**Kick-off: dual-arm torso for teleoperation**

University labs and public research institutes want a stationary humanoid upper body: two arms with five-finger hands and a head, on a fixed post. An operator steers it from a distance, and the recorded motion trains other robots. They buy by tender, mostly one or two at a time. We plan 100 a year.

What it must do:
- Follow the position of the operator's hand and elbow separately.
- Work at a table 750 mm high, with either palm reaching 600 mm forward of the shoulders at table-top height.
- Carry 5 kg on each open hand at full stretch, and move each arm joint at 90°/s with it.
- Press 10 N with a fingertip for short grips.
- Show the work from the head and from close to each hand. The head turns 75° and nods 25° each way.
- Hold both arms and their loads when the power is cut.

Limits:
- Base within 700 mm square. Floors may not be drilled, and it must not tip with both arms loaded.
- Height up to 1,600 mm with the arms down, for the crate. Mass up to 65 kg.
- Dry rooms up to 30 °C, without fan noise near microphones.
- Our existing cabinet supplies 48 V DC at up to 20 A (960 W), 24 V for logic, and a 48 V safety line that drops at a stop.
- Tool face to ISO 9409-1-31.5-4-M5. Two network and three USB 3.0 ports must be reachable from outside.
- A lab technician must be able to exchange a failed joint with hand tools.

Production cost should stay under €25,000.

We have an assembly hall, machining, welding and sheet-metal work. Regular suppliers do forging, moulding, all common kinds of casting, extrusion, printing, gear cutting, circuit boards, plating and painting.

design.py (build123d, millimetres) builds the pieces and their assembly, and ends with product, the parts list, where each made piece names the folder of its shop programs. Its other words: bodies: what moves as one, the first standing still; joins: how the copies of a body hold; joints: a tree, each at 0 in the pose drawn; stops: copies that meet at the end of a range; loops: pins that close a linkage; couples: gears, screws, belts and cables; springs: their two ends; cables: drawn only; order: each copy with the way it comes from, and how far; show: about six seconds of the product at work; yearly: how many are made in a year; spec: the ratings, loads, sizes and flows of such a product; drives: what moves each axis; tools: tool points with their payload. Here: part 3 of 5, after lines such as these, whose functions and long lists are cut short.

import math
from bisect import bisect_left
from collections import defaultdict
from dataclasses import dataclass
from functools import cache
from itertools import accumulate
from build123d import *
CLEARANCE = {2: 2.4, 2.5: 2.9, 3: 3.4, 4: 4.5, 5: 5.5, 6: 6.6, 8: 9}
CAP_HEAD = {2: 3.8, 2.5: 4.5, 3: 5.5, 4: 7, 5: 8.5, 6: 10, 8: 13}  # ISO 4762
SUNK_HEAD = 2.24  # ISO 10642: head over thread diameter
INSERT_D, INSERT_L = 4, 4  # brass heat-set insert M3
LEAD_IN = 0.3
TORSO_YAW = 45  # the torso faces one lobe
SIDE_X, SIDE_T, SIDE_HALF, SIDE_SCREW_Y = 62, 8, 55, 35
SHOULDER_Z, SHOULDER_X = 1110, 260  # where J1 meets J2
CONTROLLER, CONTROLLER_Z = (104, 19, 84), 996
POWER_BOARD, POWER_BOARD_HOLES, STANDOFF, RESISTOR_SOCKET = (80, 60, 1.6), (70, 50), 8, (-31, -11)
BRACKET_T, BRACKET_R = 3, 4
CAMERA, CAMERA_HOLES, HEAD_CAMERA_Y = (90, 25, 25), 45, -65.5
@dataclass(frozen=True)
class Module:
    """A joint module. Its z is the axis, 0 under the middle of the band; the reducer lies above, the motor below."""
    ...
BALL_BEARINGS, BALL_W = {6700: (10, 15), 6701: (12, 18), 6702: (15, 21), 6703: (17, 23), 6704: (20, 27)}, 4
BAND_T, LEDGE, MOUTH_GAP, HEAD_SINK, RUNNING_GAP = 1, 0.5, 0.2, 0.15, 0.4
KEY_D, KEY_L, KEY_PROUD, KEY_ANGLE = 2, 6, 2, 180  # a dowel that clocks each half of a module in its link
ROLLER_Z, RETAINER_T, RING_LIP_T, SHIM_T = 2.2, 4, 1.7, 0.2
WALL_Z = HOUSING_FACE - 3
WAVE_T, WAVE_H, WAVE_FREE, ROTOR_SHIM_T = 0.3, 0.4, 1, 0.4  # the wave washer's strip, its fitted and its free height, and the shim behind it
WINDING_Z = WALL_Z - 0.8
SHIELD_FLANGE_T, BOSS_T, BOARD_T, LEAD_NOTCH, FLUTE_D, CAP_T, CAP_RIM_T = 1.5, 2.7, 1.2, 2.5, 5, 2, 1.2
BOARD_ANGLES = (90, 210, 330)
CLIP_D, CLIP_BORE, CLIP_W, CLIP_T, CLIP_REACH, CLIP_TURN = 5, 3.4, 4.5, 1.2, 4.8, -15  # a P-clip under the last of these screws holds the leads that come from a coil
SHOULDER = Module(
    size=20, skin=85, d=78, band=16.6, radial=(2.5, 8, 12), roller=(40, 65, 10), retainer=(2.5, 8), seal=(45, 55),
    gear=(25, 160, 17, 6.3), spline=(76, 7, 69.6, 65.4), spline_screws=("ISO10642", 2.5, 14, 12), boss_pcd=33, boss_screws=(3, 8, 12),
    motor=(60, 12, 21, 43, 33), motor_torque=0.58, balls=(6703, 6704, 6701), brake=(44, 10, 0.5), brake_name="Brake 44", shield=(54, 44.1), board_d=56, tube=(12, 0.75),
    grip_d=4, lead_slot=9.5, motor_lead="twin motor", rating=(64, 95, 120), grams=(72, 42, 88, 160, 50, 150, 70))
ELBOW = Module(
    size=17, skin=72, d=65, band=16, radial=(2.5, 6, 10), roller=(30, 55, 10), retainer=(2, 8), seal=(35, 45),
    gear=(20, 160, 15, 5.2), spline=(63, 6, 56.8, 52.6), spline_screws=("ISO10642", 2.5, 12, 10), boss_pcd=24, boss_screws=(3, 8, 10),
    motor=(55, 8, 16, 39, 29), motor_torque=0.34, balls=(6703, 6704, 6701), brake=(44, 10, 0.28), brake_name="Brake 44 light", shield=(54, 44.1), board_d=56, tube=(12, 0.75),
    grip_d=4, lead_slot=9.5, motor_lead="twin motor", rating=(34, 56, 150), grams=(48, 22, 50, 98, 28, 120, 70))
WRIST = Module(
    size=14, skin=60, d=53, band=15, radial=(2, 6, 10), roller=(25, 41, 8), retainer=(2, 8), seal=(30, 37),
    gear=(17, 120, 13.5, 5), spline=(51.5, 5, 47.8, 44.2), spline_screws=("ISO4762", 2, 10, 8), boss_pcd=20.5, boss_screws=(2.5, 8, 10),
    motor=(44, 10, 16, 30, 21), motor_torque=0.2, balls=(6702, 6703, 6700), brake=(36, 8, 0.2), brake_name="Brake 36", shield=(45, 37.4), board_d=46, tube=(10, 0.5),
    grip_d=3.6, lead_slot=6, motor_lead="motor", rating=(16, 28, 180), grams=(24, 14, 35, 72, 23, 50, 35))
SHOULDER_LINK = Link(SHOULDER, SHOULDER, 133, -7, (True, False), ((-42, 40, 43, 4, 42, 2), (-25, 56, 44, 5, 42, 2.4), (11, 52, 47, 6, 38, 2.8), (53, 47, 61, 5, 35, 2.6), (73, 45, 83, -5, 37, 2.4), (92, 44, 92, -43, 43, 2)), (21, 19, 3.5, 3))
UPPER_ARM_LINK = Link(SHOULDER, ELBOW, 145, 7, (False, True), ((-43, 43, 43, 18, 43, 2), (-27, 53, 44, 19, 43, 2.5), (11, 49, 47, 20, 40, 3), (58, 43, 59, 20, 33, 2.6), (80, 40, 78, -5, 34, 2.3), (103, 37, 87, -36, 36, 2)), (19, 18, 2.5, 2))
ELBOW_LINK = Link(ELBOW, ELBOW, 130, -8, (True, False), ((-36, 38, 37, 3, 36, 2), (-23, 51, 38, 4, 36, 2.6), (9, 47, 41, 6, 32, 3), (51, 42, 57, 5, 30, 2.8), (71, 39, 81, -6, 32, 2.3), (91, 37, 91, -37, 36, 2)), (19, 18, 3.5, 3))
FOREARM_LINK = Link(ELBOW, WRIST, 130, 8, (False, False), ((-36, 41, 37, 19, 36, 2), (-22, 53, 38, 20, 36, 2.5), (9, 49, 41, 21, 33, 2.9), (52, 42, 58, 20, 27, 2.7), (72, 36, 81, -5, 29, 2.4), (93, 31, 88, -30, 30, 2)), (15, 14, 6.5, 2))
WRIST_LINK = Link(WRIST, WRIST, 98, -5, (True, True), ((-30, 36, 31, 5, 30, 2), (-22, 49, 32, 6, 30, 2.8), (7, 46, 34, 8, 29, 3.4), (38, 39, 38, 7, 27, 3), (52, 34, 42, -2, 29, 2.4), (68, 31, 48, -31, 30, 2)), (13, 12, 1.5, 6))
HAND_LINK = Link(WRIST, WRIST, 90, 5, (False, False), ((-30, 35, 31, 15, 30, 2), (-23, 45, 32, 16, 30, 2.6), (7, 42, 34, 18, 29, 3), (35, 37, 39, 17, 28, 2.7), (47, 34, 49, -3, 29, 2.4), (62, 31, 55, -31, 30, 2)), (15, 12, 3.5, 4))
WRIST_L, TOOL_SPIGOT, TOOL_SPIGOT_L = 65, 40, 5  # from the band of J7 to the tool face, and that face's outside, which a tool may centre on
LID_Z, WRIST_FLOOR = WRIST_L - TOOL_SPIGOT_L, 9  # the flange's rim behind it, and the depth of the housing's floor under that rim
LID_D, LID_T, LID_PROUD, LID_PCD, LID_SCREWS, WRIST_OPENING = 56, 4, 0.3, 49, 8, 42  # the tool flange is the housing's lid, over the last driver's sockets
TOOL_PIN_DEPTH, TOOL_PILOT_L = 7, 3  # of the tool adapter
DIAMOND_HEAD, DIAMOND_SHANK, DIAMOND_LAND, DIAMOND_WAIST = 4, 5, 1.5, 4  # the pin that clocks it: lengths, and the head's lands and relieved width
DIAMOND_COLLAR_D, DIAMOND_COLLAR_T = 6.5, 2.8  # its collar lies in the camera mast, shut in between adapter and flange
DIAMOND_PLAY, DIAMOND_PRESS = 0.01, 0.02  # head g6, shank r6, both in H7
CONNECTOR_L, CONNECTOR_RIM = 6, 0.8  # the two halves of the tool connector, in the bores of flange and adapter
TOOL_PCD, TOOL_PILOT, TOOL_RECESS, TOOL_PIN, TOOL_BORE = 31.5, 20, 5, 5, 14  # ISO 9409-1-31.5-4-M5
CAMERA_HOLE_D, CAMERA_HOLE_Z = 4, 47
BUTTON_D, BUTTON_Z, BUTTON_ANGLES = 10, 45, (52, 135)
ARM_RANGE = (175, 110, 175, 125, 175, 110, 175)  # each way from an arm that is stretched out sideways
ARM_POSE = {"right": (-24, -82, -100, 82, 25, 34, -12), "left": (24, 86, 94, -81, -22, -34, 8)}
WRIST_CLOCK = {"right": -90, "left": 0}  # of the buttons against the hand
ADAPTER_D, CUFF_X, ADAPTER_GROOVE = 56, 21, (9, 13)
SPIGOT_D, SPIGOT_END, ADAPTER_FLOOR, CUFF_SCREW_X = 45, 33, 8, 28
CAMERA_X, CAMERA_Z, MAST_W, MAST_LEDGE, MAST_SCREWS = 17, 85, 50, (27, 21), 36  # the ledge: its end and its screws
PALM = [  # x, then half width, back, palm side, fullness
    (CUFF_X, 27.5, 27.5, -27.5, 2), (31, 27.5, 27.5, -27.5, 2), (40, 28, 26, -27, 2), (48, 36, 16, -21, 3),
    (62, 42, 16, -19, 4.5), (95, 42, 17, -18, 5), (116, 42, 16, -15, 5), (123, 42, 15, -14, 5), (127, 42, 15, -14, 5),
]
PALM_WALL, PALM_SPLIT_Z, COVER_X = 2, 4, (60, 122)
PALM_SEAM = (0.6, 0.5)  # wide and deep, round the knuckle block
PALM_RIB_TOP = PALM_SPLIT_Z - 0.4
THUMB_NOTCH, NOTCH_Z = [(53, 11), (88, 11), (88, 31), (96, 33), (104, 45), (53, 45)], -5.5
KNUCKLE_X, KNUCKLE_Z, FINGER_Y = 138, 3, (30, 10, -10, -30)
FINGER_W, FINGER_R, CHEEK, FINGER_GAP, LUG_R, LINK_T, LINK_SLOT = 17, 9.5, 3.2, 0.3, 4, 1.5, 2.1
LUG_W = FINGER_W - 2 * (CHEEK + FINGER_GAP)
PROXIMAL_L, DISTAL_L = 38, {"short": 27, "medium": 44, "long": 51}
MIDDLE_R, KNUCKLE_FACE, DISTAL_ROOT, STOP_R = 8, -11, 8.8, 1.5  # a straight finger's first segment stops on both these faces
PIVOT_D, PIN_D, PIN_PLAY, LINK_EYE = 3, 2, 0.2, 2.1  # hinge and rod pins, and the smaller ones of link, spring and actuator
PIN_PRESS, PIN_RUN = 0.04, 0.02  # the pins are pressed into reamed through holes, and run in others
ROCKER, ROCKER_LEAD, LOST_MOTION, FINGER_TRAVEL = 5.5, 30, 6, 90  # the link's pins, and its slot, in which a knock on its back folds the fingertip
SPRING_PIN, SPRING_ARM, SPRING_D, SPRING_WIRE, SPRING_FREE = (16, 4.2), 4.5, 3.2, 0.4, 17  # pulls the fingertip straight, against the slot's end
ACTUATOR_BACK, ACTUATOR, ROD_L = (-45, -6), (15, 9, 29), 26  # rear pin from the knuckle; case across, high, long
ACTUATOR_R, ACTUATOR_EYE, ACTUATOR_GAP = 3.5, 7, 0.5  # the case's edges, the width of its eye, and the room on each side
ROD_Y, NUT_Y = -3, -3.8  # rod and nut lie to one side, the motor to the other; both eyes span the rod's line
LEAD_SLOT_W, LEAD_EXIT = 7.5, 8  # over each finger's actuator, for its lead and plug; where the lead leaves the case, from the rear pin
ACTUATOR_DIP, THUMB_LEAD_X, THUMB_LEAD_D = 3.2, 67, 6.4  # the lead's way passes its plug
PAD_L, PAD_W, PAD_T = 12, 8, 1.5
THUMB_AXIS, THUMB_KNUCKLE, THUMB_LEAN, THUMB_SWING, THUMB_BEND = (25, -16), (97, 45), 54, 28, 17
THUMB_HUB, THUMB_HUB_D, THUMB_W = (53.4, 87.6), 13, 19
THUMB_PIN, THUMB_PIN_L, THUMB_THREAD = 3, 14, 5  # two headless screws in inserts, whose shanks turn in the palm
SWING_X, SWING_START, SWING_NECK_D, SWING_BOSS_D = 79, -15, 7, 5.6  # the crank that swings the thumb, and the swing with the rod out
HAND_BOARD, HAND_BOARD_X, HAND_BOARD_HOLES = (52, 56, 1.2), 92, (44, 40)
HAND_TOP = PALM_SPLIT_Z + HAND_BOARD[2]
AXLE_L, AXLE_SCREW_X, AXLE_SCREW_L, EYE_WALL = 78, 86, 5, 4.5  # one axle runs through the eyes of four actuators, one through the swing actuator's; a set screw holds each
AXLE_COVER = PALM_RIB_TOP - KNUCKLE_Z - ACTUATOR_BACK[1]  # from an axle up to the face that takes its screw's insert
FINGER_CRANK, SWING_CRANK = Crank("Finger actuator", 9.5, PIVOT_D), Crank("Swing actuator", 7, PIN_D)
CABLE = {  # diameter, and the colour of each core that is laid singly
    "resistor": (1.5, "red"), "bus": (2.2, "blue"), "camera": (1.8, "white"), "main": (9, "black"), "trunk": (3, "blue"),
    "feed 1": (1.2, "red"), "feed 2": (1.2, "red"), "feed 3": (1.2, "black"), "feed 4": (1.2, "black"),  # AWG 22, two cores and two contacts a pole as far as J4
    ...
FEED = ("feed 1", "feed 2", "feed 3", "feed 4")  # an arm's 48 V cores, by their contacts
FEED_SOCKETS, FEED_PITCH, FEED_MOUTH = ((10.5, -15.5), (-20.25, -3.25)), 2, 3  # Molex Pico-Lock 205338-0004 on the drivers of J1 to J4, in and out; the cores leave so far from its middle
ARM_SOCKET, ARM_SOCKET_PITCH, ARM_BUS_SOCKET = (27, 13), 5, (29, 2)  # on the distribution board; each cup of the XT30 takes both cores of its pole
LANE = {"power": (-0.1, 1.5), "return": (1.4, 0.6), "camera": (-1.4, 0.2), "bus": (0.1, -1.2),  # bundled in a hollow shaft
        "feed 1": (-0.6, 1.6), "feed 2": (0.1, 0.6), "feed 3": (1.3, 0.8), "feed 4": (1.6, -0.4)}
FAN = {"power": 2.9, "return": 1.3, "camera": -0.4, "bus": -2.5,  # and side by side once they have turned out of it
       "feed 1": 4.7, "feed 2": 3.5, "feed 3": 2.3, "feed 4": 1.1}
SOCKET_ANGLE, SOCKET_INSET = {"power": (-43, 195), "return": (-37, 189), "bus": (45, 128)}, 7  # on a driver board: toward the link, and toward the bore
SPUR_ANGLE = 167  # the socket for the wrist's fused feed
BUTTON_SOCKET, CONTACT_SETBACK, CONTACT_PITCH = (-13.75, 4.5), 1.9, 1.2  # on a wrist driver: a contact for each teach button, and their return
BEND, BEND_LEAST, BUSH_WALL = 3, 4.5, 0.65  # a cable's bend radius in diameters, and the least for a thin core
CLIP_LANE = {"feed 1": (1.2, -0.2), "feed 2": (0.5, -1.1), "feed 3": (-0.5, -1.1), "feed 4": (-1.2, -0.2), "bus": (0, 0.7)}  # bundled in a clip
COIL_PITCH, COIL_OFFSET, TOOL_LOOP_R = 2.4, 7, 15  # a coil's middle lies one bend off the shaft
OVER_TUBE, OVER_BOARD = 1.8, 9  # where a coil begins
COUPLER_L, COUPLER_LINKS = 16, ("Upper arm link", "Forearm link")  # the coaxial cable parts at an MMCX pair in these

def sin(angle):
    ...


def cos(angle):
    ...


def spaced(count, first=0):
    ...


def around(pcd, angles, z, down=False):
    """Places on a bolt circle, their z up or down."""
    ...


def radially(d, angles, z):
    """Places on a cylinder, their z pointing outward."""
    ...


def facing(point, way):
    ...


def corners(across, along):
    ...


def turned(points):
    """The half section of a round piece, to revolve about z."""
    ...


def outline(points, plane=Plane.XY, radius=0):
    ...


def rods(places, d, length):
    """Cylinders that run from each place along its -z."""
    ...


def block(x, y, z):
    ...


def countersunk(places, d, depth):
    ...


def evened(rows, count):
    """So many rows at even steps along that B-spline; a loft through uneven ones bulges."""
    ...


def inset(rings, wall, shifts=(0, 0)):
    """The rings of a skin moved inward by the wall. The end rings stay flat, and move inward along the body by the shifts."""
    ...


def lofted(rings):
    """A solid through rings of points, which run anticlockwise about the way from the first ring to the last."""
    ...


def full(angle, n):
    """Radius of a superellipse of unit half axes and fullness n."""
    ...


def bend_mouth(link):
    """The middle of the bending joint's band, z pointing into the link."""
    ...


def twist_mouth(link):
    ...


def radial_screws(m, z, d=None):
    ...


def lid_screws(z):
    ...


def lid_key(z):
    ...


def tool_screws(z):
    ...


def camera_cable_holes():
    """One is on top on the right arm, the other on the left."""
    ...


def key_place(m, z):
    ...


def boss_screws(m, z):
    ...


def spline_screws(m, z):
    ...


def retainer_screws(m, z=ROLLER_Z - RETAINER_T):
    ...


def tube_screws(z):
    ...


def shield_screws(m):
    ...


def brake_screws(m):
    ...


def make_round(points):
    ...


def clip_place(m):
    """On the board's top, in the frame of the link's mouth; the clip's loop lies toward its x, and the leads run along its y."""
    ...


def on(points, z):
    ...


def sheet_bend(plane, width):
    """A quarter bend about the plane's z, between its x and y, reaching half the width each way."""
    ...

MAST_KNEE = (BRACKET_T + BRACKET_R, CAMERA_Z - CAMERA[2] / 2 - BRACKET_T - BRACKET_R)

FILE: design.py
def mast_legs():
    """The upright on the tool flange (x is up), and the ledge under the camera (x runs forward from the bend)."""
    with BuildSketch(mode=Mode.PRIVATE) as upright:
        Circle(ADAPTER_D / 2)
        Rectangle(MAST_KNEE[1], MAST_W, align=(Align.MIN, Align.CENTER))
        Circle(TOOL_PILOT / 2 + 0.1, mode=Mode.SUBTRACT)
        with Locations(tool_screws(0)):
            Circle(CLEARANCE[5] / 2, mode=Mode.SUBTRACT)
        with Locations(around(TOOL_PCD, WRIST_CLOCK.values(), 0)):
            Circle((DIAMOND_COLLAR_D + 0.5) / 2, mode=Mode.SUBTRACT)
    with BuildSketch(mode=Mode.PRIVATE) as ledge:
        Rectangle(MAST_LEDGE[0] - MAST_KNEE[0], MAST_W, align=(Align.MIN, Align.CENTER))
    return upright.sketch, ledge.sketch


def ledge_screws():
    return [facing((MAST_LEDGE[1], y, MAST_KNEE[1] + BRACKET_R), (0, 0, -1)) for y in (-MAST_SCREWS / 2, MAST_SCREWS / 2)]


def make_camera_mast():
    upright, ledge = mast_legs()
    with BuildPart() as mast:
        extrude(Plane((0, 0, 0), (0, 0, 1), (1, 0, 0)) * upright, BRACKET_T, dir=(1, 0, 0))
        add(sheet_bend(Plane((MAST_KNEE[0], 0, MAST_KNEE[1]), (-1, 0, 0), (0, 1, 0)), MAST_W))
        extrude(Pos(MAST_KNEE[0], 0, MAST_KNEE[1] + BRACKET_R) * ledge, BRACKET_T, dir=(0, 0, 1))
        add(countersunk(ledge_screws(), 3, BRACKET_T), mode=Mode.SUBTRACT)
    return mast.part


def make_bush(hole, wall, bore=None, rim=0.4):
    """Lines a cable's hole; z = 0 is the wall's outer face."""
    bore = bore or hole - 2 * BUSH_WALL
    return make_round([(bore, 0.6, 0.2), (hole + 2 * rim, 0.6, 0.2), (hole + 2 * rim, 0), (hole + 0.09, 0), (hole + 0.09, -wall, 0.2), (bore, -wall, 0.1)])


def make_plug(hole, wall):
    return make_round([(0, 0), (hole + 0.09, 0), (hole + 0.09, -wall, LEAD_IN), (0, -wall)])


def make_button():
    """A ring gap parts the key from its bezel."""
    key = BUTTON_D - 4
    return make_round([(0, -7), (BUTTON_D - 3, -7), (BUTTON_D - 3, -4), (BUTTON_D + 0.09, -4, LEAD_IN), (BUTTON_D + 0.09, 0, 0.4), (key + 1, 0), (key + 1, -0.8), (key, -0.8), (key, 0), (0, 0)])


# A finger lies along x with its knuckle at the origin and bends toward -z. Pins (x, z), with the finger straight:
LINK_PIN = (ROCKER * cos(ROCKER_LEAD), ROCKER * sin(ROCKER_LEAD))  # on the knuckle
TIP_PIN = (LINK_PIN[1], -LINK_PIN[0])  # on the second segment, from its own hinge
HOOK_PIN = (-SPRING_ARM * sin(FINGER_TRAVEL / 2), SPRING_ARM * cos(FINGER_TRAVEL / 2))  # likewise, for the spring
LINK_L = math.dist(LINK_PIN, (PROXIMAL_L + TIP_PIN[0], TIP_PIN[1]))


def bent(point, angle):
    x, z = point
    return x * cos(angle) + z * sin(angle), z * cos(angle) - x * sin(angle)


def rod_length(crank, bend):
    return math.dist(ACTUATOR_BACK, bent(crank.pin, bend))


def tip_bend(bend):
    """How far the crossed link bends the second segment."""
    x, z = bent(LINK_PIN, -bend)
    reach = math.hypot(PROXIMAL_L - x, z)
    inner = math.degrees(math.acos((reach**2 + ROCKER**2 - LINK_L**2) / (2 * reach * ROCKER)))
    return math.degrees(math.atan2(TIP_PIN[1], TIP_PIN[0])) + 180 + math.degrees(math.atan2(z, PROXIMAL_L - x)) - inner


def hook_pin(bend):
    """The spring's far pin, seen from the first segment."""
    x, z = bent(HOOK_PIN, tip_bend(bend))
    return PROXIMAL_L + x, z


def cross_places(points, length):
    return [facing((x, length / 2, z), (0, 1, 0)) for x, z in points]


def cross_pins(points, d, length=40):
    return rods(cross_places(points, length), d, length)


def web(circles, width):
    """A plate across y whose outline wraps circles (x, z, radius), listed anticlockwise."""
    pairs = list(zip(circles, circles[1:] + circles[:1]))
    normals = [math.degrees(math.atan2(z1 - z0, x1 - x0) - math.acos((r0 - r1) / math.hypot(x1 - x0, z1 - z0))) for (x0, z0, r0), (x1, z1, r1) in pairs]
    on_circle = lambda circle, a: (circle[0] + circle[2] * cos(a), circle[1] + circle[2] * sin(a))
    with BuildPart(mode=Mode.PRIVATE) as plate:
        with BuildSketch(Plane.XZ):
            with BuildLine():
                for (circle, following), before, after in zip(pairs, normals[-1:] + normals, normals):
                    ThreePointArc([on_circle(circle, before + share * ((after - before) % 360)) for share in (0, 0.5, 1)])
                    Line(on_circle(circle, after), on_circle(following, after))
            make_face()
        extrude(amount=width / 2, both=True)
    return plate.part


@cache
def knuckle():
    """The slotted lug that a finger hinges on; it grows out of the palm or the metacarpal."""
    with BuildPart(mode=Mode.PRIVATE) as lug:
        add(web(((0, 0, LUG_R), (*LINK_PIN, 3)), LUG_W))
        add(block((KNUCKLE_FACE - 2, 0.5), (-LUG_W / 2, LUG_W / 2), (-0.5, 6)))
        add(block((-3, 10), (-LINK_SLOT / 2, LINK_SLOT / 2), (-10, 10)), mode=Mode.SUBTRACT)
        add(cross_pins([(0, 0)], PIVOT_D + PIN_RUN) + cross_pins([LINK_PIN], PIN_D - PIN_PRESS), mode=Mode.SUBTRACT)
    return lug.part


PROXIMAL_PIVOTS = [(0, 0), FINGER_CRANK.pin, (PROXIMAL_L, 0)]


def make_proximal():
    """The square upper corners of its cheeks are the stops that carry a load on the open finger."""
    half, rear, front = FINGER_W / 2 - CHEEK, KNUCKLE_FACE + STOP_R, PROXIMAL_L + DISTAL_ROOT - STOP_R
    with BuildPart() as segment:
        add(web(((0, 0, FINGER_R), (*FINGER_CRANK.pin, LUG_R), (PROXIMAL_L, 0, MIDDLE_R), (front, 3, STOP_R), (front, MIDDLE_R - STOP_R, STOP_R), (rear, FINGER_R - STOP_R, STOP_R), (rear, 5, STOP_R)), FINGER_W))
        chamfer(segment.edges().filter_by(Plane.XZ), 1.2)  # for rounded edges
        add([block(x, (-half, half), (-12, 12)) for x in ((-12, FINGER_R + 1), (PROXIMAL_L - MIDDLE_R - 1, PROXIMAL_L + 12))], mode=Mode.SUBTRACT)
        add(block((0, PROXIMAL_L), (-3.5, 3.5), (-6.2, 6.4)), mode=Mode.SUBTRACT)  # way for link and spring
        add(cross_pins(PROXIMAL_PIVOTS, PIVOT_D - PIN_PRESS) + cross_pins([SPRING_PIN], PIN_D - PIN_PRESS), mode=Mode.SUBTRACT)
        add(cross_pins([LINK_PIN, bent(LINK_PIN, -THUMB_BEND)], PIN_D + 0.5), mode=Mode.SUBTRACT)  # the link's pin goes in and out through these
    return segment.part


def pad_place(length):
    return Pos(length - 4 - PAD_L / 2, 0, -6.6 - PAD_T)


def make_distal(length):
    root = DISTAL_ROOT
    rows = [(root, 8.4, 7.7, 0), ((root + length) / 2 - 2, 8.2, 6.8, -1), (length - 5, 7.2, 5, -2.8), (length - 0.6, 5.4, 3.8, -3.3), (length, 2.2, 1.6, -3.4)]  # x, half width, half height, middle
    with BuildPart() as segment:
        add(lofted([[Vector(x, w * cos(a) * full(a, 2.8), z + h * sin(a) * full(a, 2.8)) for a in spaced(16)] for x, w, h, z in evened(rows, 16)]))
        add(web(((0, 0, MIDDLE_R), (root, 0, 5.6)), LUG_W))
        add(block((-10, root - 0.5), (-LINK_SLOT / 2, LINK_SLOT / 2), (-10, 4)), mode=Mode.SUBTRACT)
        add(block((-10, HOOK_PIN[0] + SPRING_D / 2 + 0.4), (-SPRING_D / 2 - 0.3, SPRING_D / 2 + 0.3), (-10, 10)), mode=Mode.SUBTRACT)  # way for the spring, which swings down behind the hinge as the finger bends
        add(cross_pins([(0, 0)], PIVOT_D + PIN_RUN) + cross_pins([TIP_PIN, HOOK_PIN], PIN_D - PIN_PRESS), mode=Mode.SUBTRACT)
        with BuildSketch(Plane(pad_place(length) * Pos(0, 0, PAD_T))):
            SlotOverall(PAD_L + 0.3, PAD_W + 0.3)
        extrude(amount=-6, mode=Mode.SUBTRACT)
    return segment.part


def make_pad():
    with BuildPart() as pad:
        with BuildSketch():
            SlotOverall(PAD_L, PAD_W)
        extrude(amount=PAD_T)
    return pad.part


def make_finger_link():
    """It only pulls: the fingertip's pin lies at the far end of its slot."""
    with BuildPart() as link:
        with BuildSketch():
            Rectangle(LINK_L, 3, align=(Align.MIN, Align.CENTER))
            Circle(2.3)
            Circle(LINK_EYE / 2, mode=Mode.SUBTRACT)
            with Locations((LINK_L - LOST_MOTION / 2, 0)):
                SlotCenterToCenter(LOST_MOTION, 4.6)
                SlotCenterToCenter(LOST_MOTION, LINK_EYE, mode=Mode.SUBTRACT)
        extrude(amount=LINK_T)
    return link.part


def make_finger_spring(bend):
    """Stretched along x from the pin at the origin; its coils are drawn as a tube."""
    length, eye = math.dist(SPRING_PIN, hook_pin(bend)), SPRING_D / 2 - SPRING_WIRE
    near, far = eye - PIN_D / 2, length + PIN_D / 2 - eye
    with BuildPart() as spring:
        with BuildSketch(Plane.YZ.offset(near + eye + 0.2)):
            Circle(SPRING_D / 2)
            Circle(eye, mode=Mode.SUBTRACT)
        extrude(amount=far - near - 2 * eye - 0.4)
        with BuildSketch(Plane.XZ):
            for x, way in ((near, 1), (far, -1)):
                with Locations((x, 0)):
                    Circle(SPRING_D / 2)
                    with Locations((way * 1.2, eye + 0.1)):  # the hook's leg
                        Rectangle(2.4, SPRING_WIRE)
                    Circle(eye, mode=Mode.SUBTRACT)
        extrude(amount=SPRING_WIRE / 2, both=True)
    return spring.part


def make_actuator_case(crank):
    """A micro linear actuator whose motor lies beside its self-locking screw; the origin is its rear eye."""
    wide, high, long = ACTUATOR
    with BuildPart() as case:
        with BuildSketch(Plane.YZ.offset(4)):
            RectangleRounded(wide, high, ACTUATOR_R)
        extrude(amount=long)
        add(web(((0, 0, 2.6), (5, 0, 2.5)), ACTUATOR_EYE))
        add(cross_pins([(0, 0)], PIN_D + 0.05), mode=Mode.SUBTRACT)
        add(rods([facing((4 + long, ROD_Y, 0), (1, 0, 0))], 3.3, 12), mode=Mode.SUBTRACT)
        add(rods([facing((rod_length(crank, 0) - ROD_L + 2, NUT_Y, 0), (1, 0, 0))], 5.2, crank.stroke + 2), mode=Mode.SUBTRACT)
    return case.part


def make_actuator_rod(crank):
    with BuildPart() as rod:
        add(cross_pins([(0, 0)], crank.pin_d + 2.6, LUG_W))
        add(rods([facing((-1.2, ROD_Y, 0), (1, 0, 0))], 3.2, ROD_L - 1.2) + rods([facing((2 - ROD_L, NUT_Y, 0), (1, 0, 0))], 5, 2))
        add(cross_pins([(0, 0)], crank.pin_d + PIN_RUN), mode=Mode.SUBTRACT)
    return rod.part


def make_axle():
    return make_round([(0, 0), (PIN_D, 0), (PIN_D, AXLE_L), (0, AXLE_L)])


def actuator_way(reach=-10):
    """Room for an actuator as it swings and as it goes in under the knuckle, and the slot for its eye."""
    x, z = ACTUATOR_BACK
    wide, high, _ = ACTUATOR
    low, top, eye = z - high / 2 - ACTUATOR_DIP - 0.3, -0.6, ACTUATOR_EYE / 2 + FINGER_GAP
    with BuildPart(mode=Mode.PRIVATE) as way:
        with BuildSketch(Plane.YZ.offset(x + 3.5)):
            with Locations((0, (low + top) / 2)):
                RectangleRounded(wide + 2 * ACTUATOR_GAP, top - low, ACTUATOR_R + ACTUATOR_GAP)
        extrude(amount=reach - x - 3.5)
    return [way.part, block((x - 3.2, x + 4), (-eye, eye), (z - 3.2, z + 3.2))]


def thumb_frame():
    """The thumb's knuckle on the metacarpal, whose x is the swing axis."""
    return Plane((THUMB_KNUCKLE[0], 0, -THUMB_KNUCKLE[1]), (cos(THUMB_LEAN), 0, -sin(THUMB_LEAN)), (-sin(THUMB_LEAN), 0, -cos(THUMB_LEAN))).location


def swing_frame(way=1):
    """The swing axis seen as a finger's knuckle: the actuator lies across the palm, and its crank stands up. way: the thumb's side."""
    return Plane((SWING_X, way * THUMB_AXIS[0], THUMB_AXIS[1]), (0, way, 0), (0, 0, -1)).location


def swing_cranks():
    """The front ends of the crank pins on the metacarpal: one serves the right hand, the other the left."""
    return [Rot(way * (SWING_START + FINGER_TRAVEL / 2), 0, 0) * facing((SWING_X + FINGER_W / 2, 0, SWING_CRANK.radius), (1, 0, 0)) for way in (-1, 1)]


def thumb_pivots():
    return [facing((x, 0, 0), (way, 0, 0)) for x, way in zip(THUMB_HUB, (-1, 1))]


def make_metacarpal():
    frame, (back, front), fork = thumb_frame(), THUMB_HUB, FINGER_W - 2 * CHEEK
    with BuildPart() as bone:
        with BuildSketch(Plane(frame * Pos(KNUCKLE_FACE, 0, -1.5) * Rot(0, -90, 0))):
            RectangleRounded(29, THUMB_W, 6)
        extrude(amount=62)
        add(block((0, 120), (-20, 20), (-1, 40)) + block((0, back + 1), (-20, 20), (-40, 0)) + block((front - 0.5, 120), (-20, 20), (-13, 0)), mode=Mode.SUBTRACT)
        add(rods([facing((front, 0, 0), (1, 0, 0))], THUMB_HUB_D, front - back) + rods(swing_cranks(), SWING_BOSS_D, FINGER_W))
        add(block((SWING_X - fork / 2, SWING_X + fork / 2), (-12, 12), (0.5, 12)).cut(*rods([facing((front, 0, 0), (1, 0, 0))], SWING_NECK_D, front - back)), mode=Mode.SUBTRACT)  # room for the rod's eye
        add([frame * way for way in actuator_way()] + [frame * pin for pin in cross_pins([ACTUATOR_BACK], PIN_D - PIN_PRESS)], mode=Mode.SUBTRACT)
        add(rods([facing((THUMB_LEAD_X, 0, THUMB_HUB_D / 2 + 1), (0, 0, 1))], THUMB_LEAD_D, 24) + rods([frame * facing((-35, 0, -3), (1, 0, -1))], THUMB_LEAD_D - 0.4, 12), mode=Mode.SUBTRACT)  # way for the actuator's lead
        add(frame * knuckle())
        add(rods(thumb_pivots(), INSERT_D, THUMB_THREAD + 0.6) + rods([p * Pos(0, 0, 1) for p in swing_cranks()], PIN_D - PIN_PRESS, FINGER_W + 4), mode=Mode.SUBTRACT)
    return bone.part


@cache
def palm_body(wall=0):
    rings = [[Vector(x, w * cos(a) * full(a, n), (top + low) / 2 + (top - low) / 2 * sin(a) * full(a, n)) for a in spaced(32, 5)] for x, w, top, low, n in evened(PALM, 22)]
    return lofted(inset(rings, wall, (wall, wall)) if wall else rings)


def hand_screws(z):
    return on([(HAND_BOARD_X + x, y) for x, y in corners(*HAND_BOARD_HOLES)], z)


def cuff_screws():
    return [Plane((0, 0, 0), (0, 0, 1), (1, 0, 0)).location * p for p in radially(2 * PALM[0][1] - 0.6, spaced(4), CUFF_SCREW_X)]


def finger_frames():
    return [Pos(KNUCKLE_X, y, KNUCKLE_Z) for y in FINGER_Y]


def swing_axle(way):
    """Its front end, on the palm's face; it runs back along a rib."""
    return swing_frame(way) * facing((ACTUATOR_BACK[0], way * (KNUCKLE_X + KNUCKLE_FACE - SWING_X), ACTUATOR_BACK[1]), (0, way, 0))


def axle_screws(way):
    """Where a set screw goes in from the open palm."""
    axle = swing_axle(way).position
    return [Pos(KNUCKLE_X + ACTUATOR_BACK[0], 0, PALM_RIB_TOP), Pos(AXLE_SCREW_X, axle.Y, axle.Z + AXLE_COVER)]


@cache
def make_palm(left):
    with BuildPart() as palm:
        if left:
            add(mirror(make_palm(False), Plane.XZ, mode=Mode.PRIVATE))
        else:
            axis, swing, (notch_back, notch_y), (notch_front, _) = Pos(0, *THUMB_AXIS), swing_frame(), *THUMB_NOTCH[:2]
            rear_x, rear_z = KNUCKLE_X + ACTUATOR_BACK[0], KNUCKLE_Z + ACTUATOR_BACK[1]
            solid = [block((0, SPIGOT_END + 2), (-40, 40), (-40, 40)),  # cuff
                     block((notch_back - 7, notch_front + 18), (notch_y - PALM_WALL, 50), (-40, NOTCH_Z + PALM_WALL + 1)),  # round the thumb's notch
                     axis * block((notch_front, KNUCKLE_X), (-4, 4), (-10, 4)),  # over the groove for its front pin
                     swing * block((ACTUATOR_BACK[0] - EYE_WALL, ACTUATOR_BACK[0] + 3.5), (-9, 11), (ACTUATOR_BACK[1] - AXLE_COVER, 10)),  # lug for the swing actuator's eye
                     block((rear_x - EYE_WALL, rear_x + 3), (-50, 50), (-40, rear_z + EYE_WALL)),  # wall for the actuators' eyes
                     block((COVER_X[1], KNUCKLE_X), (-50, 50), (-40, 40)),  # knuckle block
                     block((rear_x - EYE_WALL, KNUCKLE_X), (FINGER_Y[-1], FINGER_Y[0]), (-40, PALM_RIB_TOP)),  # the actuators' ways leave three ribs of it, which tie the block to that wall
                     *rods(hand_screws(PALM_SPLIT_Z), 6.5, 40)]
            add(palm_body())
            add(palm_body(PALM_WALL).cut(*solid), mode=Mode.SUBTRACT)
            add(block(COVER_X, (-50, 50), (PALM_SPLIT_Z, 40)), mode=Mode.SUBTRACT)
            add(block((COVER_X[1] - PALM_SEAM[0], COVER_X[1]), (-50, 50), (-40, PALM_SPLIT_Z)) - palm_body(PALM_SEAM[1]), mode=Mode.SUBTRACT)
            add(rods([facing((SPIGOT_END + 0.5, 0, 0), (1, 0, 0))], SPIGOT_D + 0.3, 20) + rods([facing((SPIGOT_END + 3, 0, 0), (1, 0, 0))], 24, 4), mode=Mode.SUBTRACT)
            add(countersunk(cuff_screws(), 3, 6), mode=Mode.SUBTRACT)
            extrude(outline(THUMB_NOTCH, Plane.XY.offset(NOTCH_Z)), 30, dir=(0, 0, -1), mode=Mode.SUBTRACT)
            add(rods([axis * facing((notch_front + 8, 0, 0), (1, 0, 0))], 3 * THUMB_PIN, 8))  # eye for the thumb's front pin
            add(rods([axis * facing((KNUCKLE_X, 0, 0), (1, 0, 0))], THUMB_PIN + PIN_PLAY, KNUCKLE_X - SPIGOT_END), mode=Mode.SUBTRACT)
            add(block((THUMB_LEAD_X - THUMB_LEAD_D / 2, THUMB_LEAD_X + THUMB_LEAD_D / 2), (notch_y + 2, 34), (NOTCH_Z - 1, 0)), mode=Mode.SUBTRACT)  # way for the thumb's lead
            add(Pos(SWING_X, 0, NOTCH_Z) * block((0.5 - ACTUATOR[0] / 2, ACTUATOR[0] / 2 - 0.5), (notch_y, 50), (-1, 1.2)), mode=Mode.SUBTRACT)  # the swing actuator goes in along this groove
            add([frame * way for frame in (*finger_frames(), swing) for way in actuator_way()], mode=Mode.SUBTRACT)
            add([block((rear_x + EYE_WALL, COVER_X[1]), (y - LEAD_SLOT_W / 2, y + LEAD_SLOT_W / 2), (rear_z, PALM_SPLIT_Z)) for y in FINGER_Y], mode=Mode.SUBTRACT)  # ways for the fingers' leads
            add(rods([swing_axle(1)], PIN_D + PIN_PLAY, AXLE_L + 1) + rods(axle_screws(1), INSERT_D, AXLE_COVER - 0.5), mode=Mode.SUBTRACT)
            add([frame * knuckle() for frame in finger_frames()])
            add(cross_pins([(rear_x, rear_z)], PIN_D + PIN_PLAY, 100) + rods(hand_screws(PALM_SPLIT_Z), 1.7, 8), mode=Mode.SUBTRACT)
    return palm.part


def make_palm_cover():
    seat = PALM_SPLIT_Z + HAND_BOARD[2]
    with BuildPart() as cover:
        add(palm_body())
        add(palm_body(PALM_WALL).cut(*rods(hand_screws(40), 7, 40 - seat)), mode=Mode.SUBTRACT)
        add(block((COVER_X[0] + 0.2, COVER_X[1] - 0.2), (-50, 50), (PALM_SPLIT_Z + 0.1, 40)), mode=Mode.INTERSECT)
        add(rods(hand_screws(40), 4.6, 38 - seat) + rods(hand_screws(seat + 2), 2.5, 2), mode=Mode.SUBTRACT)
    return cover.part


# ================================================================ Standard parts
def make_screw(standard, d, length):
    """The origin is the face that bears on the work (of a countersunk screw, its top); the shank points to -z."""
    tip = [(d, -length), (0, -length)]
    if standard == "ISO10642":
        head, key, top = [(0, 0), (SUNK_HEAD * d, 0), (d, -0.62 * d)], 0.62 * d, 0
    elif standard == "TAPPING":
        head, key, top, tip = [(0, 1.8), (4.2, 1.8, 0.7), (4.2, 0), (d, 0)], 1.4, 1.8, [(d, 1.8 - length), (0.4, -length), (0, -length)]
    else:
        head, key, top = [(0, d), (CAP_HEAD[d], d), (CAP_HEAD[d], 0), (d, 0)], 0.8 * d, d
    with BuildPart() as screw:
        revolve(turned(head + tip), Axis.Z)
        with BuildSketch(Plane.XY.offset(top)):
            RegularPolygon(key / 2, 6, major_radius=False)
        extrude(amount=-0.45 * d, mode=Mode.SUBTRACT)
    return screw.part


def make_headless_screw(d, length, key):
    """The origin is the middle of the end with the socket; the tip points to -z."""
    with BuildPart() as screw:
        revolve(turned([(0, 0), (d, 0), (d, -length, 0.35), (0, -length)]), Axis.Z)
        with BuildSketch():
            RegularPolygon(key / 2, 6, major_radius=False)
        extrude(amount=-1.2, mode=Mode.SUBTRACT)
    return screw.part


def make_pin(d, length):
    return make_round([(0, 0), (d, 0, 0.1 * d), (d, length, 0.1 * d), (0, length)])


def make_diamond_pin():
    """z = 0 is the head's tip. The lands face y; along x the head is relieved, so that it only clocks what a pilot centres."""
    head, shank, seat = TOOL_PIN - DIAMOND_PLAY, TOOL_PIN + DIAMOND_PRESS, DIAMOND_HEAD + DIAMOND_COLLAR_T
    land = math.sqrt(head**2 - DIAMOND_LAND**2) / 2
    tip = land * DIAMOND_WAIST / (DIAMOND_WAIST - DIAMOND_LAND)
    with BuildPart() as pin:
        revolve(turned([(0, 0), (head, 0, 0.6), (head, DIAMOND_HEAD), (DIAMOND_COLLAR_D, DIAMOND_HEAD, 0.15), (DIAMOND_COLLAR_D, seat),
                        (shank, seat), (shank, seat + DIAMOND_SHANK, 0.5), (0, seat + DIAMOND_SHANK)]), Axis.Z)
        with BuildSketch():
            Circle(TOOL_PIN)
            add(outline([(DIAMOND_WAIST / 2, 0), (0, tip), (-DIAMOND_WAIST / 2, 0), (0, -tip)]), mode=Mode.SUBTRACT)
        extrude(amount=DIAMOND_HEAD, mode=Mode.SUBTRACT)
    return pin.part


def make_insert():
    return make_round([(3, 0), (INSERT_D, 0), (INSERT_D, -INSERT_L), (3, -INSERT_L)])


# ================================================================ Putting it together
PLACES, BODIES = defaultdict(list), defaultdict(list)
JOINS, JOINTS, STOPS, LOOPS, SPRINGS, COUPLES, DRIVES, TOOLS, CABLES, ORDER = ([] for _ in range(10))
X, Y, Z = Vector(1, 0, 0), Vector(0, 1, 0), Vector(0, 0, 1)
FLIP = Rot(180, 0, 0)
TORSO_FRAME = Rot(0, 0, TORSO_YAW)
SCREW_KINDS = {"ISO4762": "Cap screw", "ISO10642": "Countersunk screw"}


def point(frame, local=(0, 0, 0)):
    return [round(v, 3) for v in (frame * Pos(*local)).position]


def direction(frame, local=Z):
    return [round(v, 5) for v in (frame * Pos(*local)).position - frame.position]


def put(piece, body, *places):
    """Places copies of a piece on a body, and gives their names."""
    names = [f"{piece}-{len(PLACES[piece]) + k + 1}" for k in range(len(places))]
    PLACES[piece] += places
    BODIES[body] += names
    return names


class Bench:
    """The steps of the product, or of a group that is built aside; ways are given in the bench's frame."""

    def __init__(self, frame, body, steps=None):
        self.frame, self.body, self.steps = frame, body, [] if steps is None else steps

    def step(self, names, *moves):
        """The moves lead from the place outward."""
        step = {"put": names}
        if len(moves) > 1:
            step["path"] = [direction(self.frame, move) for move in moves]
        elif moves:
            step |= {"from": direction(self.frame, moves[0].normalized()), "travel": round(moves[0].length, 1)}
        self.steps.append(step)

    def fit(self, piece, *moves, at=Pos(), body=None, joined=None):
        name, = put(piece, body or self.body, self.frame * at)
        self.step([name], *moves)
        if joined:
            JOINS.append([name, *joined])
        return name

    def unit(self, parts, *moves, at=Pos()):
        """The parts (piece, body) of a bought unit, which go in together."""
        names = [put(piece, body, self.frame * at)[0] for piece, body in parts]
        self.step(names, *moves)
        return names

    def insert(self, piece, places, travel):
        """Copies that each come along their own z; parallel ones share a step."""
        names, ways = put(piece, self.body, *(self.frame * p for p in places)), defaultdict(list)
        for name, place in zip(names, places):
            ways[tuple(direction(place))].append(name)
        for way, parallel in ways.items():
            self.step(parallel, Vector(way) * travel)
        return names

    def screw(self, standard, d, length, places, depth=2):
        return self.insert(f"{SCREW_KINDS[standard]} M{d}x{length}", places, length + depth)

    def take(self, name, group, *moves):
        self.steps.append({"group": name, "steps": group.steps})
        self.step(["@" + name], *moves)


def joint(name, on, moves, frame, axis=Z, limits=None, kind="hinge", **more):
    JOINTS.append({"name": name, "type": kind, "on": on, "moves": moves, "at": point(frame), "axis": direction(frame, axis), **({"range": [round(v, 2) for v in limits]} if limits else {}), **more})


def drive(name, by, rated, peak, speed, brake=False):
    DRIVES.append({"joint": name, "by": list(by), "rated": rated, "peak": peak, "speed": speed, "brake": brake})


def via(body, frame, *stations):
    """A cable's stations (point, heading) in a frame."""
    return [[body, point(frame, p), direction(frame, Vector(way).normalized())] for p, way in stations]


def backward(stations):
    return [[body, p, [-v for v in way]] for body, p, way in stations[::-1]]

def cable(kind, stations, frame=None):
    """Several cores lie side by side along the frame's y."""
    d, *colours = CABLE[kind]
    for k, colour in enumerate(colours):
        aside = Vector(direction(frame, Y)) * d * (k - (len(colours) - 1) / 2) if frame else Vector()
        CABLES.append({"d": d, "finish": colour + " rubber", "through": [[body, point(Pos(*p), aside), way] for body, p, way in stations]})


# ---------------------------------------------------------------- Joint module
def build_module(m, name, housing_frame, housing_body, output_frame, output_body, clipped):
    """Gives the bench that the module is built on, and the copies that its joint names."""
    size, rotor_body, (front, rear, tail), bore = m.size, name + " rotor", m.balls, f"{m.cable_bore:g}"
    bench, rotor, shield = Bench(housing_frame, housing_body), Bench(housing_frame, rotor_body), Bench(housing_frame, housing_body)
    output, sealed = Bench(output_frame, output_body), Bench(output_frame, output_body)
    turning = Bench(output_frame, output_body, bench.steps)
    rings = lambda number, outer, inner: [(f"Bearing {number} outer ring", outer), (f"Bearing {number} inner ring", inner)]

    def key(on, seat, z):
        place, = key_place(m, z)
        on.fit(f"Dowel {KEY_D}x{KEY_L}", Vector(direction(place)) * KEY_L, at=place * Pos(0, 0, KEY_PROUD - KEY_L), joined=(seat, "press"))

    housing = bench.fit(f"Housing {size}")
    key(bench, housing, -m.row_z)
    bench.fit(f"Rotor shim {front}", -Z * 30, at=Pos(0, 0, WALL_Z + BALL_W + WAVE_H))
    bench.fit(f"Wave washer {front}", -Z * 30, at=Pos(0, 0, WALL_Z + BALL_W))
    stator = bench.fit(f"Stator {size}", -Z * 25, joined=(housing, "glue"))
    shaft = rotor.fit(f"Rotor shaft {size}")
    magnets = rotor.fit(f"Rotor {size}", -Z * 35, joined=(shaft, "glue"))
    _, front_inner = rotor.unit(rings(front, housing_body, rotor_body), Z * 35, at=Pos(0, 0, WALL_Z))
    _, rear_inner = rotor.unit(rings(rear, housing_body, rotor_body), -Z * 20, at=Pos(0, 0, m.rear_z))
    rotor.fit(f"Brake {m.brake[0]} hub", -Z * 15, at=Pos(0, 0, m.brake_z), joined=(shaft, "press"))
    tail_outer, _ = rotor.unit(rings(tail, rotor_body, output_body), -Z * 8, at=Pos(0, 0, m.shaft_end))
    bench.take(name + " rotor shaft", rotor, -Z * 60)

    shield.fit(f"End shield {size}")
    shield.unit([(m.brake_name + " body", housing_body), (m.brake_name + " disc", rotor_body)], -Z * 20, at=Pos(0, 0, m.brake_z))
    shield.screw("ISO10642", 2, 5, brake_screws(m))
    bench.take(name + " end shield", shield, -Z * 25)
    bench.screw("ISO4762", 2, 5, shield_screws(m), depth=12)

    key(output, output.fit(f"Output ring {size}"), m.row_z)
    output.unit([(f"Roller bearing {size} outer ring", output_body), (f"Roller bearing {size} inner ring", housing_body)], -Z * 15, at=Pos(0, 0, ROLLER_Z))
    retainer = sealed.fit(f"Bearing retainer {size}")
    sealed.fit(f"Lip seal {size}", Z * 5, joined=(retainer, "press"))
    output.take(name + " retainer", sealed, -Z * 5)
    output.screw("ISO10642", *m.retainer, retainer_screws(m))
    bench.take(name + " output", output, Z * 30)

    bench.fit(f"Shim {size}", Z * 25, at=Pos(0, 0, m.roller_top))
    flexspline = bench.fit(f"Flexspline {size}", Z * 25)
    bench.screw("ISO4762", *m.boss_screws[:2], boss_screws(m, m.roller_top + BOSS_T))
    generator = bench.fit(f"Wave generator {size}", Z * 12, body=rotor_body, joined=(shaft, "press"))
    bench.fit(f"Motor encoder ring {m.shaft_d}", -Z * 8, at=Pos(0, 0, m.magnet_z), body=rotor_body, joined=(shaft, "press"))  # while the shaft's front end is open to the anvil
    spline = turning.fit(f"Circular spline {size}", Z * 12)  # both its faces take flange sealant
    turning.fit(f"Output cap {size}", Z * 12)
    turning.screw(*m.spline_screws[:3], spline_screws(m, m.cap_seat))
    tube = turning.fit(f"Cable tube {size}", Z * 80)
    turning.screw("ISO10642", 2, 4, tube_screws(m.tube_top))

    turning.fit(f"Output encoder ring {m.tube[0]}", -Z * 8, at=Pos(0, 0, m.magnet_z), joined=(tube, "press"))
    board = bench.fit(f"Driver board {m.board_d}", -Z * 5, at=board_place(m))
    bench.screw("ISO4762", 2, 5, around(m.board_pcd, BOARD_ANGLES[: 3 - clipped], m.board_z - BOARD_T, down=True))
    if clipped:
        bench.fit("Lead clip", -Z * 8, at=FLIP * clip_place(m))
        bench.screw("ISO4762", 2, 6, [FLIP * clip_place(m) * Pos(0, 0, CLIP_T)])
    bench.fit(f"Board clamp {bore}", -Z * 5, at=board_place(m) * Pos(0, 0, BOARD_T), joined=(board, "press"))
    JOINS.extend([[front_inner, shaft, "press"], [rear_inner, shaft, "press"], [tail_outer, shaft, "glue"]])

    rim, top = m.board_d / 2, m.board_z - BOARD_T
    motor_y, brake_y = CABLE["brake"][0], CABLE["brake"][0] + 0.3 - m.lead_slot / 2
    leads = ((m.motor_lead, motor_y, ((m.brake[0] / 2 + 2.6, motor_y, WINDING_Z - m.motor[2]), -Z), [((rim - 4.4, 0, top - 1.4), -X)]),
             ("brake", brake_y, ((m.brake[0] / 2, brake_y, m.brake_z - 2), (1, 0, -1)), [((rim - 4.4, brake_y, top - 2.6), -X), ((m.brake_socket[0], -m.brake_socket[1], top - 1.4), (-1, 0, 0.4))]))
    for kind, y, start, ends in leads:
        cable(kind, via(housing_body, housing_frame, start, ((rim - 1.4, y, top + 1.6), -Z), *ends), housing_frame)
    return bench, {"motor": (stator, magnets), "generator": generator, "flexspline": flexspline, "spline": spline}


def board_place(m):
    return Pos(0, 0, m.board_z) * FLIP


def socket(m, angle):
    """Where a harness plugs into a driver board, in the frame of the link's mouth."""
    r = m.board_d / 2 - SOCKET_INSET
    return Vector(r * cos(angle), r * sin(angle), BOARD_T + 1.4 - m.board_z)


def feed_contact(m, kind, place):
    """Where a core of the arm's feed leaves its plug, in the same frame."""
    return Vector(place[0] + FEED_MOUTH, place[1] + FEED_PITCH * (FEED.index(kind) - (len(FEED) - 1) / 2), socket(m, 0).Z)


def bend_radius(kind):
    return max(BEND * CABLE[kind][0], BEND_LEAST)


@dataclass
class Way:
    """How cables pass a joint module. Each method gives stations that lead out of the module."""

    m: Module
    housing: tuple  # the mouth that holds the motor, and its body
    output: tuple

    def stations(self, end, *stations):
        return via(end[1], end[0], *stations)

    def from_cap(self, kind):
        (x, y), r, over = LANE[kind], bend_radius(kind), self.m.tube_top + OVER_TUBE
        aside = (y + FAN[kind]) / 2 if kind in FEED else FAN[kind]  # the feed's cores fan out further on
        return self.stations(self.output, ((x, y, over - r), Z), ((x + r, aside, over), X))

    def over_edge(self, kind):
        return self.stations(self.output, ((self.m.body_d / 2, FAN[kind], self.m.cap_top + 1.8), (1, 0, -0.2)))

    def over_rim(self, kind, clipped):
        """Over the board's edge toward the link's neck; from a clip it swings round."""
        rim, top, (x, z) = self.m.board_d / 2, BOARD_T - self.m.board_z, CLIP_LANE.get(kind, (0, 0))
        return self.stations(self.housing, ((rim + 8, 21 - x, top + z), (1, 0, -0.6)) if clipped else ((rim, -1.5 * FAN[kind], top + 2.4), (1, -0.2 * (kind == "bus"), -0.4)))

    def from_board(self, kind, over=0):
        """With a height over the board, it turns to run along it."""
        (x, y), r, under = LANE[kind], bend_radius(kind), -self.m.board_z
        level = under + BOARD_T + over
        turn = [((x, y, level - r), Z)] * (level - r > under + 1) + [((x + r, FAN[kind], level), X)]
        return self.stations(self.housing, ((x, y, under), Z), *turn * bool(over))

    def through_clip(self, kind):
        """From its socket round to the clip, above the motor's leads."""
        rim, over, (x, z) = self.m.board_d / 2, BOARD_T + 4.2 - self.m.board_z, CLIP_LANE[kind]
        if kind == "bus":
            start = self.from_socket(kind, (-0.7, -1, 0.3)) + self.stations(self.housing, ((rim - 18, 2, over), -Y), ((rim - 11, -5, over), X), ((rim - 4, 2, over), Y))
        else:
            start = self.from_socket(kind, X) + self.stations(self.housing, ((rim - 3 + 1.2 * x, -5, over), Y))
        return start + via(self.housing[1], self.housing[0] * clip_place(self.m), *(((CLIP_REACH + x, y, CLIP_D / 2 + z), Y) for y in (-CLIP_W / 2, CLIP_W / 2)))

    def from_socket(self, kind, way=None):
        """Without a way, it leaves up and toward the axis."""
        end = feed_contact(self.m, kind, FEED_SOCKETS[0]) if kind in FEED else socket(self.m, SOCKET_ANGLE[kind][0])
        return self.stations(self.housing, (end, way or (-end.X, -end.Y, 9)))

    def off_board(self, kind):
        """Straight away from the board; the feed's cores first come out of their flat plug."""
        if kind not in FEED:
            return self.from_socket(kind, Z)
        return self.from_socket(kind, X) + self.stations(self.housing, (feed_contact(self.m, kind, FEED_SOCKETS[0]) + (X + Z) * bend_radius(kind), Z))

    def to_inner_socket(self, kind, fused=False):
        start, r = Vector(*LANE[kind], -self.m.board_z), bend_radius(kind)
        if kind in FEED:
            end = feed_contact(self.m, kind, FEED_SOCKETS[1])
        else:
            angle = SOCKET_ANGLE[kind][1]
            end = socket(self.m, SPUR_ANGLE + (angle - SOCKET_ANGLE["return"][1] - 3) if fused else angle)
        way = Vector(end.X - start.X, end.Y - start.Y).normalized()
        return self.stations(self.housing, (start, Z), (start + (way + Z) * r, way), (end, -X if kind in FEED else way))


def coil(kind, middle, floor, sizes, pitch=COIL_PITCH):
    """A lead's stations in a heat-set coil about z, where all lie side by side: half a small turn out of the middle, then one at each quarter."""
    first, last, turns, drift = sizes
    stations = [((middle + first / 2 - FAN[kind], first / 2, floor), Y)]
    for k in range(round(4 * turns) + 1):
        share, angle = k / (4 * turns), 90 * (k + 1)
        r = first + (last - first) * share - FAN[kind]
        stations.append(((middle + drift * share + r * cos(angle), r * sin(angle), floor + pitch * k / 4), (-sin(angle), cos(angle), pitch / (2 * math.pi * r))))
    return stations


# ---------------------------------------------------------------- Arm
LINKS = {"Shoulder link": SHOULDER_LINK, "Upper arm link": UPPER_ARM_LINK, "Elbow link": ELBOW_LINK, "Forearm link": FOREARM_LINK, "Wrist link": WRIST_LINK, "Hand link": HAND_LINK}
ARM_BODIES = ("shoulder", "upper arm", "elbow", "forearm", "wrist", "wrist yoke", "hand")
ARM_MODULES = (SHOULDER, SHOULDER, ELBOW, ELBOW, WRIST, WRIST, WRIST)
MOTOR_OUTBOARD = (5, 7)  # these joints carry their motor on the moving side
CLIPPED = (2, 3, 4)  # and on the boards of these, leads that twist end at a clip
LINK_SIDES = (1, -1, -1, 1, -1, 1)  # on which side of the limb each swan neck passes
SIDES = {"right": -1, "left": 1}


def arm_frames(side):
    """The places of mount, links and wrist housing; each joint's axis; and the frame of the tool flange with x up."""
    q, links = ARM_POSE[side], list(LINKS.values())
    here = TORSO_FRAME * Pos(0, 0, SHOULDER_Z) * Rot(0, 90 * SIDES[side], 0) * Pos(0, 0, SHOULDER_X - SHOULDER_LINK.length)
    places, axes = [here * FLIP * Rot(0, 0, 90)], []
    for k in (0, 2, 4):
        axes.append(direction(here, Z))
        here = here * Rot(0, 0, q[k]) * Pos(0, 0, links[k].length)
        places.append(here * Plane((0, 0, 0), -Z, X * LINK_SIDES[k]).location)
        axes.append(direction(here, Y))
        here = here * Rot(0, q[k + 1], 0)
        places.append(here * Plane((0, 0, 0), Z, -X * LINK_SIDES[k + 1]).location)
        here = here * Pos(0, 0, links[k + 1].length)
    axes.append(direction(here, Z))
    here = here * Rot(0, 0, q[6] + 180 * (side == "left"))
    return [*places, here * Rot(0, 0, WRIST_CLOCK[side])], axes, here * Pos(0, 0, WRIST_L)


def build_wrist(side, place, body):
    wrist = Bench(place, body)
    housing = wrist.fit("Wrist housing")
    for button in wrist.insert("Teach button", radially(WRIST.skin + 1, BUTTON_ANGLES, BUTTON_Z), 10):
        JOINS.append([button, housing, "press"])
    for arm, hole in zip(WRIST_CLOCK, camera_cable_holes()):
        JOINS.append([*wrist.insert("Grommet" if arm == side else "Blanking plug", [hole], 8), housing, "press"])
    wrist.fit(f"Dowel {KEY_D}x{KEY_L}", Z * 10, at=lid_key(LID_Z - LID_T + KEY_PROUD - KEY_L)[0], joined=(housing, "press"))
    return wrist, housing


def close_wrist(side, place, body):
    """The buttons are plugged through the open end of the housing, and the tool socket with the flange held beside it."""
    lid, arm = Bench(place, body), Bench(place, body, ORDER)
    flange = lid.fit("Tool flange")
    lid.fit("Tool socket", Z * 15, at=Pos(0, 0, WRIST_L - TOOL_RECESS), joined=(flange, "press"))
    arm.take(f"{side} tool flange", lid, Z * 15)
    arm.screw("ISO10642", 2.5, 8, lid_screws(LID_Z - HEAD_SINK))


def build_arm(side, mount):
    places, axes, flange = arm_frames(side)
    links, bodies = list(LINKS.items()), ["frame", *(f"{side} {body}" for body in ARM_BODIES)]
    outer = [places[0]] + [place * (twist_mouth if k % 2 else bend_mouth)(link) for k, (place, (_, link)) in enumerate(zip(places[1:], links))]
    inner = [place * (bend_mouth if k % 2 else twist_mouth)(link) for k, (place, (_, link)) in enumerate(zip(places[1:], links))] + [places[7]]
    before, ways = mount, []
    for k, m in enumerate(ARM_MODULES):
        name, outboard = f"{side} J{k + 1}", k + 1 in MOTOR_OUTBOARD
        ends = [(outer[k], bodies[k]), (inner[k], bodies[k + 1])]
        (housing_mouth, housing_body), (output_mouth, output_body) = ends[::-1] if outboard else ends
        module, parts = build_module(m, name, housing_mouth * FLIP, housing_body, output_mouth, output_body, k + 1 in CLIPPED)
        fixed, moving = (Bench(frame, body, ORDER) for frame, body in ends)
        fixed.take(name, module, -Z * 55)
        fixed.screw("ISO10642", *m.radial[:2], radial_screws(m, m.row_z))
        if k < len(links):
            after, = put(links[k][0], moving.body, places[k + 1])
            moving.step([after], Z * 55)
        else:
            wrist, after = build_wrist(side, places[k + 1], moving.body)
            moving.take(f"{side} wrist housing", wrist, Z * 55)
        for place in radial_screws(m, m.row_z):  # a screw that faces the link before comes in from the side; the joint is turned to bring it under the driver
            out, behind = Vector(direction(place)), Vector(direction(moving.frame.inverse() * places[k], X))
            aside = [Z.cross(out) * 45] if k % 2 and out.dot(behind) > cos(25) else []
            moving.fit("Countersunk screw M{}x{}".format(*m.radial), out * (m.radial[1] + 2), *aside, at=place)
        band, = put(f"Joint band {m.skin}", housing_body, module.frame)
        ORDER.append({"put": [band], "in_place": "threaded"})  # it is stretched over the link and slid into place
        JOINS.append([band, after if outboard else before, "press"])

        at, angle = Pos(*point(module.frame)), ARM_POSE[side][k]
        joint(name, bodies[k], bodies[k + 1], at, axes[k], (-ARM_RANGE[k] - angle, ARM_RANGE[k] - angle))
        joint(name + " rotor", housing_body, name + " rotor", at, axes[k])
        COUPLES.append({"follows": name + " rotor", "drive": name, "ratio": (m.ratio + 1) * (-1 if outboard else 1), "between": [parts["generator"], parts["flexspline" if outboard else "spline"]], "unit": True})
        drive(name, parts["motor"], *m.rating, brake=True)
        ways.append(Way(m, (housing_mouth, housing_body), (output_mouth, output_body)))
        before = after

    hand = flange * Plane((0, 0, 0), Z, X).location
    close_wrist(side, places[7], bodies[7])
    build_tool_side(side, places[7] * Pos(0, 0, WRIST_L), hand, bodies[7])
    wire_arm(side, ways, places, bodies, hand)


def wire_arm(side, ways, places, bodies, hand):
    """Power and bus run from board to board, and the camera's coaxial cable beside them. They are held only at the boards, and run loose through tube and link.
    A coil in each link takes up the joints' turning, and draws out so that a module is plugged in front of its mouth."""
    s, last, body = SIDES[side], ways[-1], bodies[-1]

    def from_torso(start, y):
        return via("frame", TORSO_FRAME, start, ((s * 22, y + 8, SHOULDER_Z - 30), Z), ((s * 52, y, SHOULDER_Z), X * s))

    def leaving(k, kind, on_cap):
        """From the board of a joint into the link at its cap, or at its board."""
        way, coax = ways[k], kind == "camera"
        if on_cap:
            start = way.from_board(kind) if coax else way.to_inner_socket(kind, fused=k == 3 and kind != "bus")
            return backward(start) + way.from_cap(kind) + way.over_edge(kind) * (k % 2)
        clipped = k + 1 in CLIPPED and not coax
        if coax:
            start = way.from_board(kind, bend_radius(kind) - BOARD_T if k % 2 else OVER_BOARD)
        else:
            start = way.through_clip(kind) if clipped else way.from_socket(kind, X if k % 2 else (-0.6 if kind == "bus" else 0.6, 0.6, 0.8))
        return start + way.over_rim(kind, clipped) * (k % 2)

    def through_link(k, kind):
        """From the board before a link to the board after it, in two halves that meet in the link's neck."""
        link, twisting, bending = list(LINKS.values())[k], k + k % 2, k + 1 - k % 2
        bend_cap, twist_cap = (not motor for motor in link.motors)
        floor = link.twist.tube_top + OVER_TUBE if twist_cap else BOARD_T + OVER_BOARD - link.twist.board_z
        turns = coil(kind, COIL_OFFSET, floor, link.coil)
        if not twist_cap and kind != "camera":  # from a socket it joins the coil further round; from a clip it swings in to it
            swing = [((link.twist.board_d / 2 - 10, 22 - FAN[kind] / 2, floor - 3), (-1, 0, 0.2))] * (twisting + 1 in CLIPPED)
            turns = swing + turns[2 if swing or kind == "bus" else 1 :]
        (x0, y0, x1, y1), (x2, y2, x3, y3) = (row[:4] for row in link.rows[3:5])
        heading = Vector(x2 + x3 - x0 - x1, y2 + y3 - y0 - y1, 0).normalized() + Vector(0, 0.2, 0.4)
        aside = -12 if bending + 1 in CLIPPED and not bend_cap else 3
        neck = via(bodies[k + 1], places[k + 1], (((x0 + x1) / 2, (y0 + y1) / 2 + 1, aside - 2 * FAN[kind]), heading))
        halves = [leaving(bending, kind, bend_cap) + neck, leaving(twisting, kind, twist_cap) + via(bodies[k + 1], places[k + 1] * twist_mouth(link), *turns) + backward(neck)]
        near, far = halves if k % 2 else halves[::-1]
        return near, backward(far)

    cups = {kind: (ARM_SOCKET[0] + k // 2 * ARM_SOCKET_PITCH, ARM_SOCKET[1] + (k % 2 - 0.5) * CABLE[kind][0]) for k, kind in enumerate(FEED)}
    for kind, (x, z) in (cups | {"bus": ARM_BUS_SOCKET}).items():
        cable(kind, from_torso((power_socket(s * x, z), -Y), 3 * FAN[kind]) + backward(ways[0].off_board(kind)))
    for k, m in enumerate(ARM_MODULES[1:]):
        for kind in ("power", "return", "bus") if m is WRIST else (*FEED, "bus"):
            near, far = through_link(k, kind)
            cable(kind, near + far[1:])
    for kind in ("power", "return", "bus"):
        y, level = FAN[kind], WRIST_L - TOOL_RECESS - CONNECTOR_L + 0.5
        loop = coil(kind, 0, level, (TOOL_LOOP_R, TOOL_LOOP_R, 0.75 if kind == "bus" else 0.5, 0), pitch=0)  # long enough to hold the flange aside
        cable(kind, via(body, places[-1], ((3, y, level), (1, 0.4, 0)), *loop) + backward(last.from_socket(kind, (0.5, -1, 0.6) if kind == "bus" else (-1, -0.6, 1))))
        cable(kind, via(body, hand, ((CONNECTOR_L - TOOL_PILOT_L, y, 0), X), ((SPIGOT_END + 4, y, 0), X), ((HAND_BOARD_X - 22, y + math.copysign(5, y), HAND_TOP + 1), X)))

    run = from_torso((controller_plug(s * 14), -Y), 0)
    for k, name in enumerate(LINKS):
        near, far = through_link(k, "camera")
        run += near[k > 0 :]
        if name in COUPLER_LINKS:
            on, middle, heading = run.pop()
            ends = [[on, point(Pos(*middle), Vector(heading) * way * COUPLER_L / 2), heading] for way in (-1, 1)]
            cable("camera", run + ends[:1])
            cable("coupler", ends)
            run = ends[1:]
        run += far[1:]
    x, mast = CAMERA_HOLE_Z - WRIST_L, -CABLE["camera"][0] / 2 - 0.1
    cable("camera", run + via(body, hand, ((x, 0, 12), Z), ((x, 0, WRIST.skin / 2), Z), ((mast, 0, WRIST.skin / 2 + 20), Z), ((mast, 0, CAMERA_Z - 6), Z), ((CAMERA_X - CAMERA[1] / 2, 0, CAMERA_Z), X)))
    for k, angle in enumerate(BUTTON_ANGLES):  # the two branches of one lead
        for kind, way, contact in (("button", -1, k - 1), ("button return", 1, 1)):
            start = via(body, places[-1] * Rot(0, 0, angle), ((WRIST.skin / 2 - 6.5, way, BUTTON_Z), -X))
            end = (BUTTON_SOCKET[0] - CONTACT_SETBACK + (k - 0.5) * CABLE[kind][0], BUTTON_SOCKET[1] + contact * CONTACT_PITCH, socket(WRIST, 0).Z)
            cable(kind, start + via(body, places[-1], (end, -Z)))


def power_socket(x, z):
    return Vector(x, SIDE_HALF - STANDOFF - POWER_BOARD[2] - 4, CONTROLLER_Z + z)
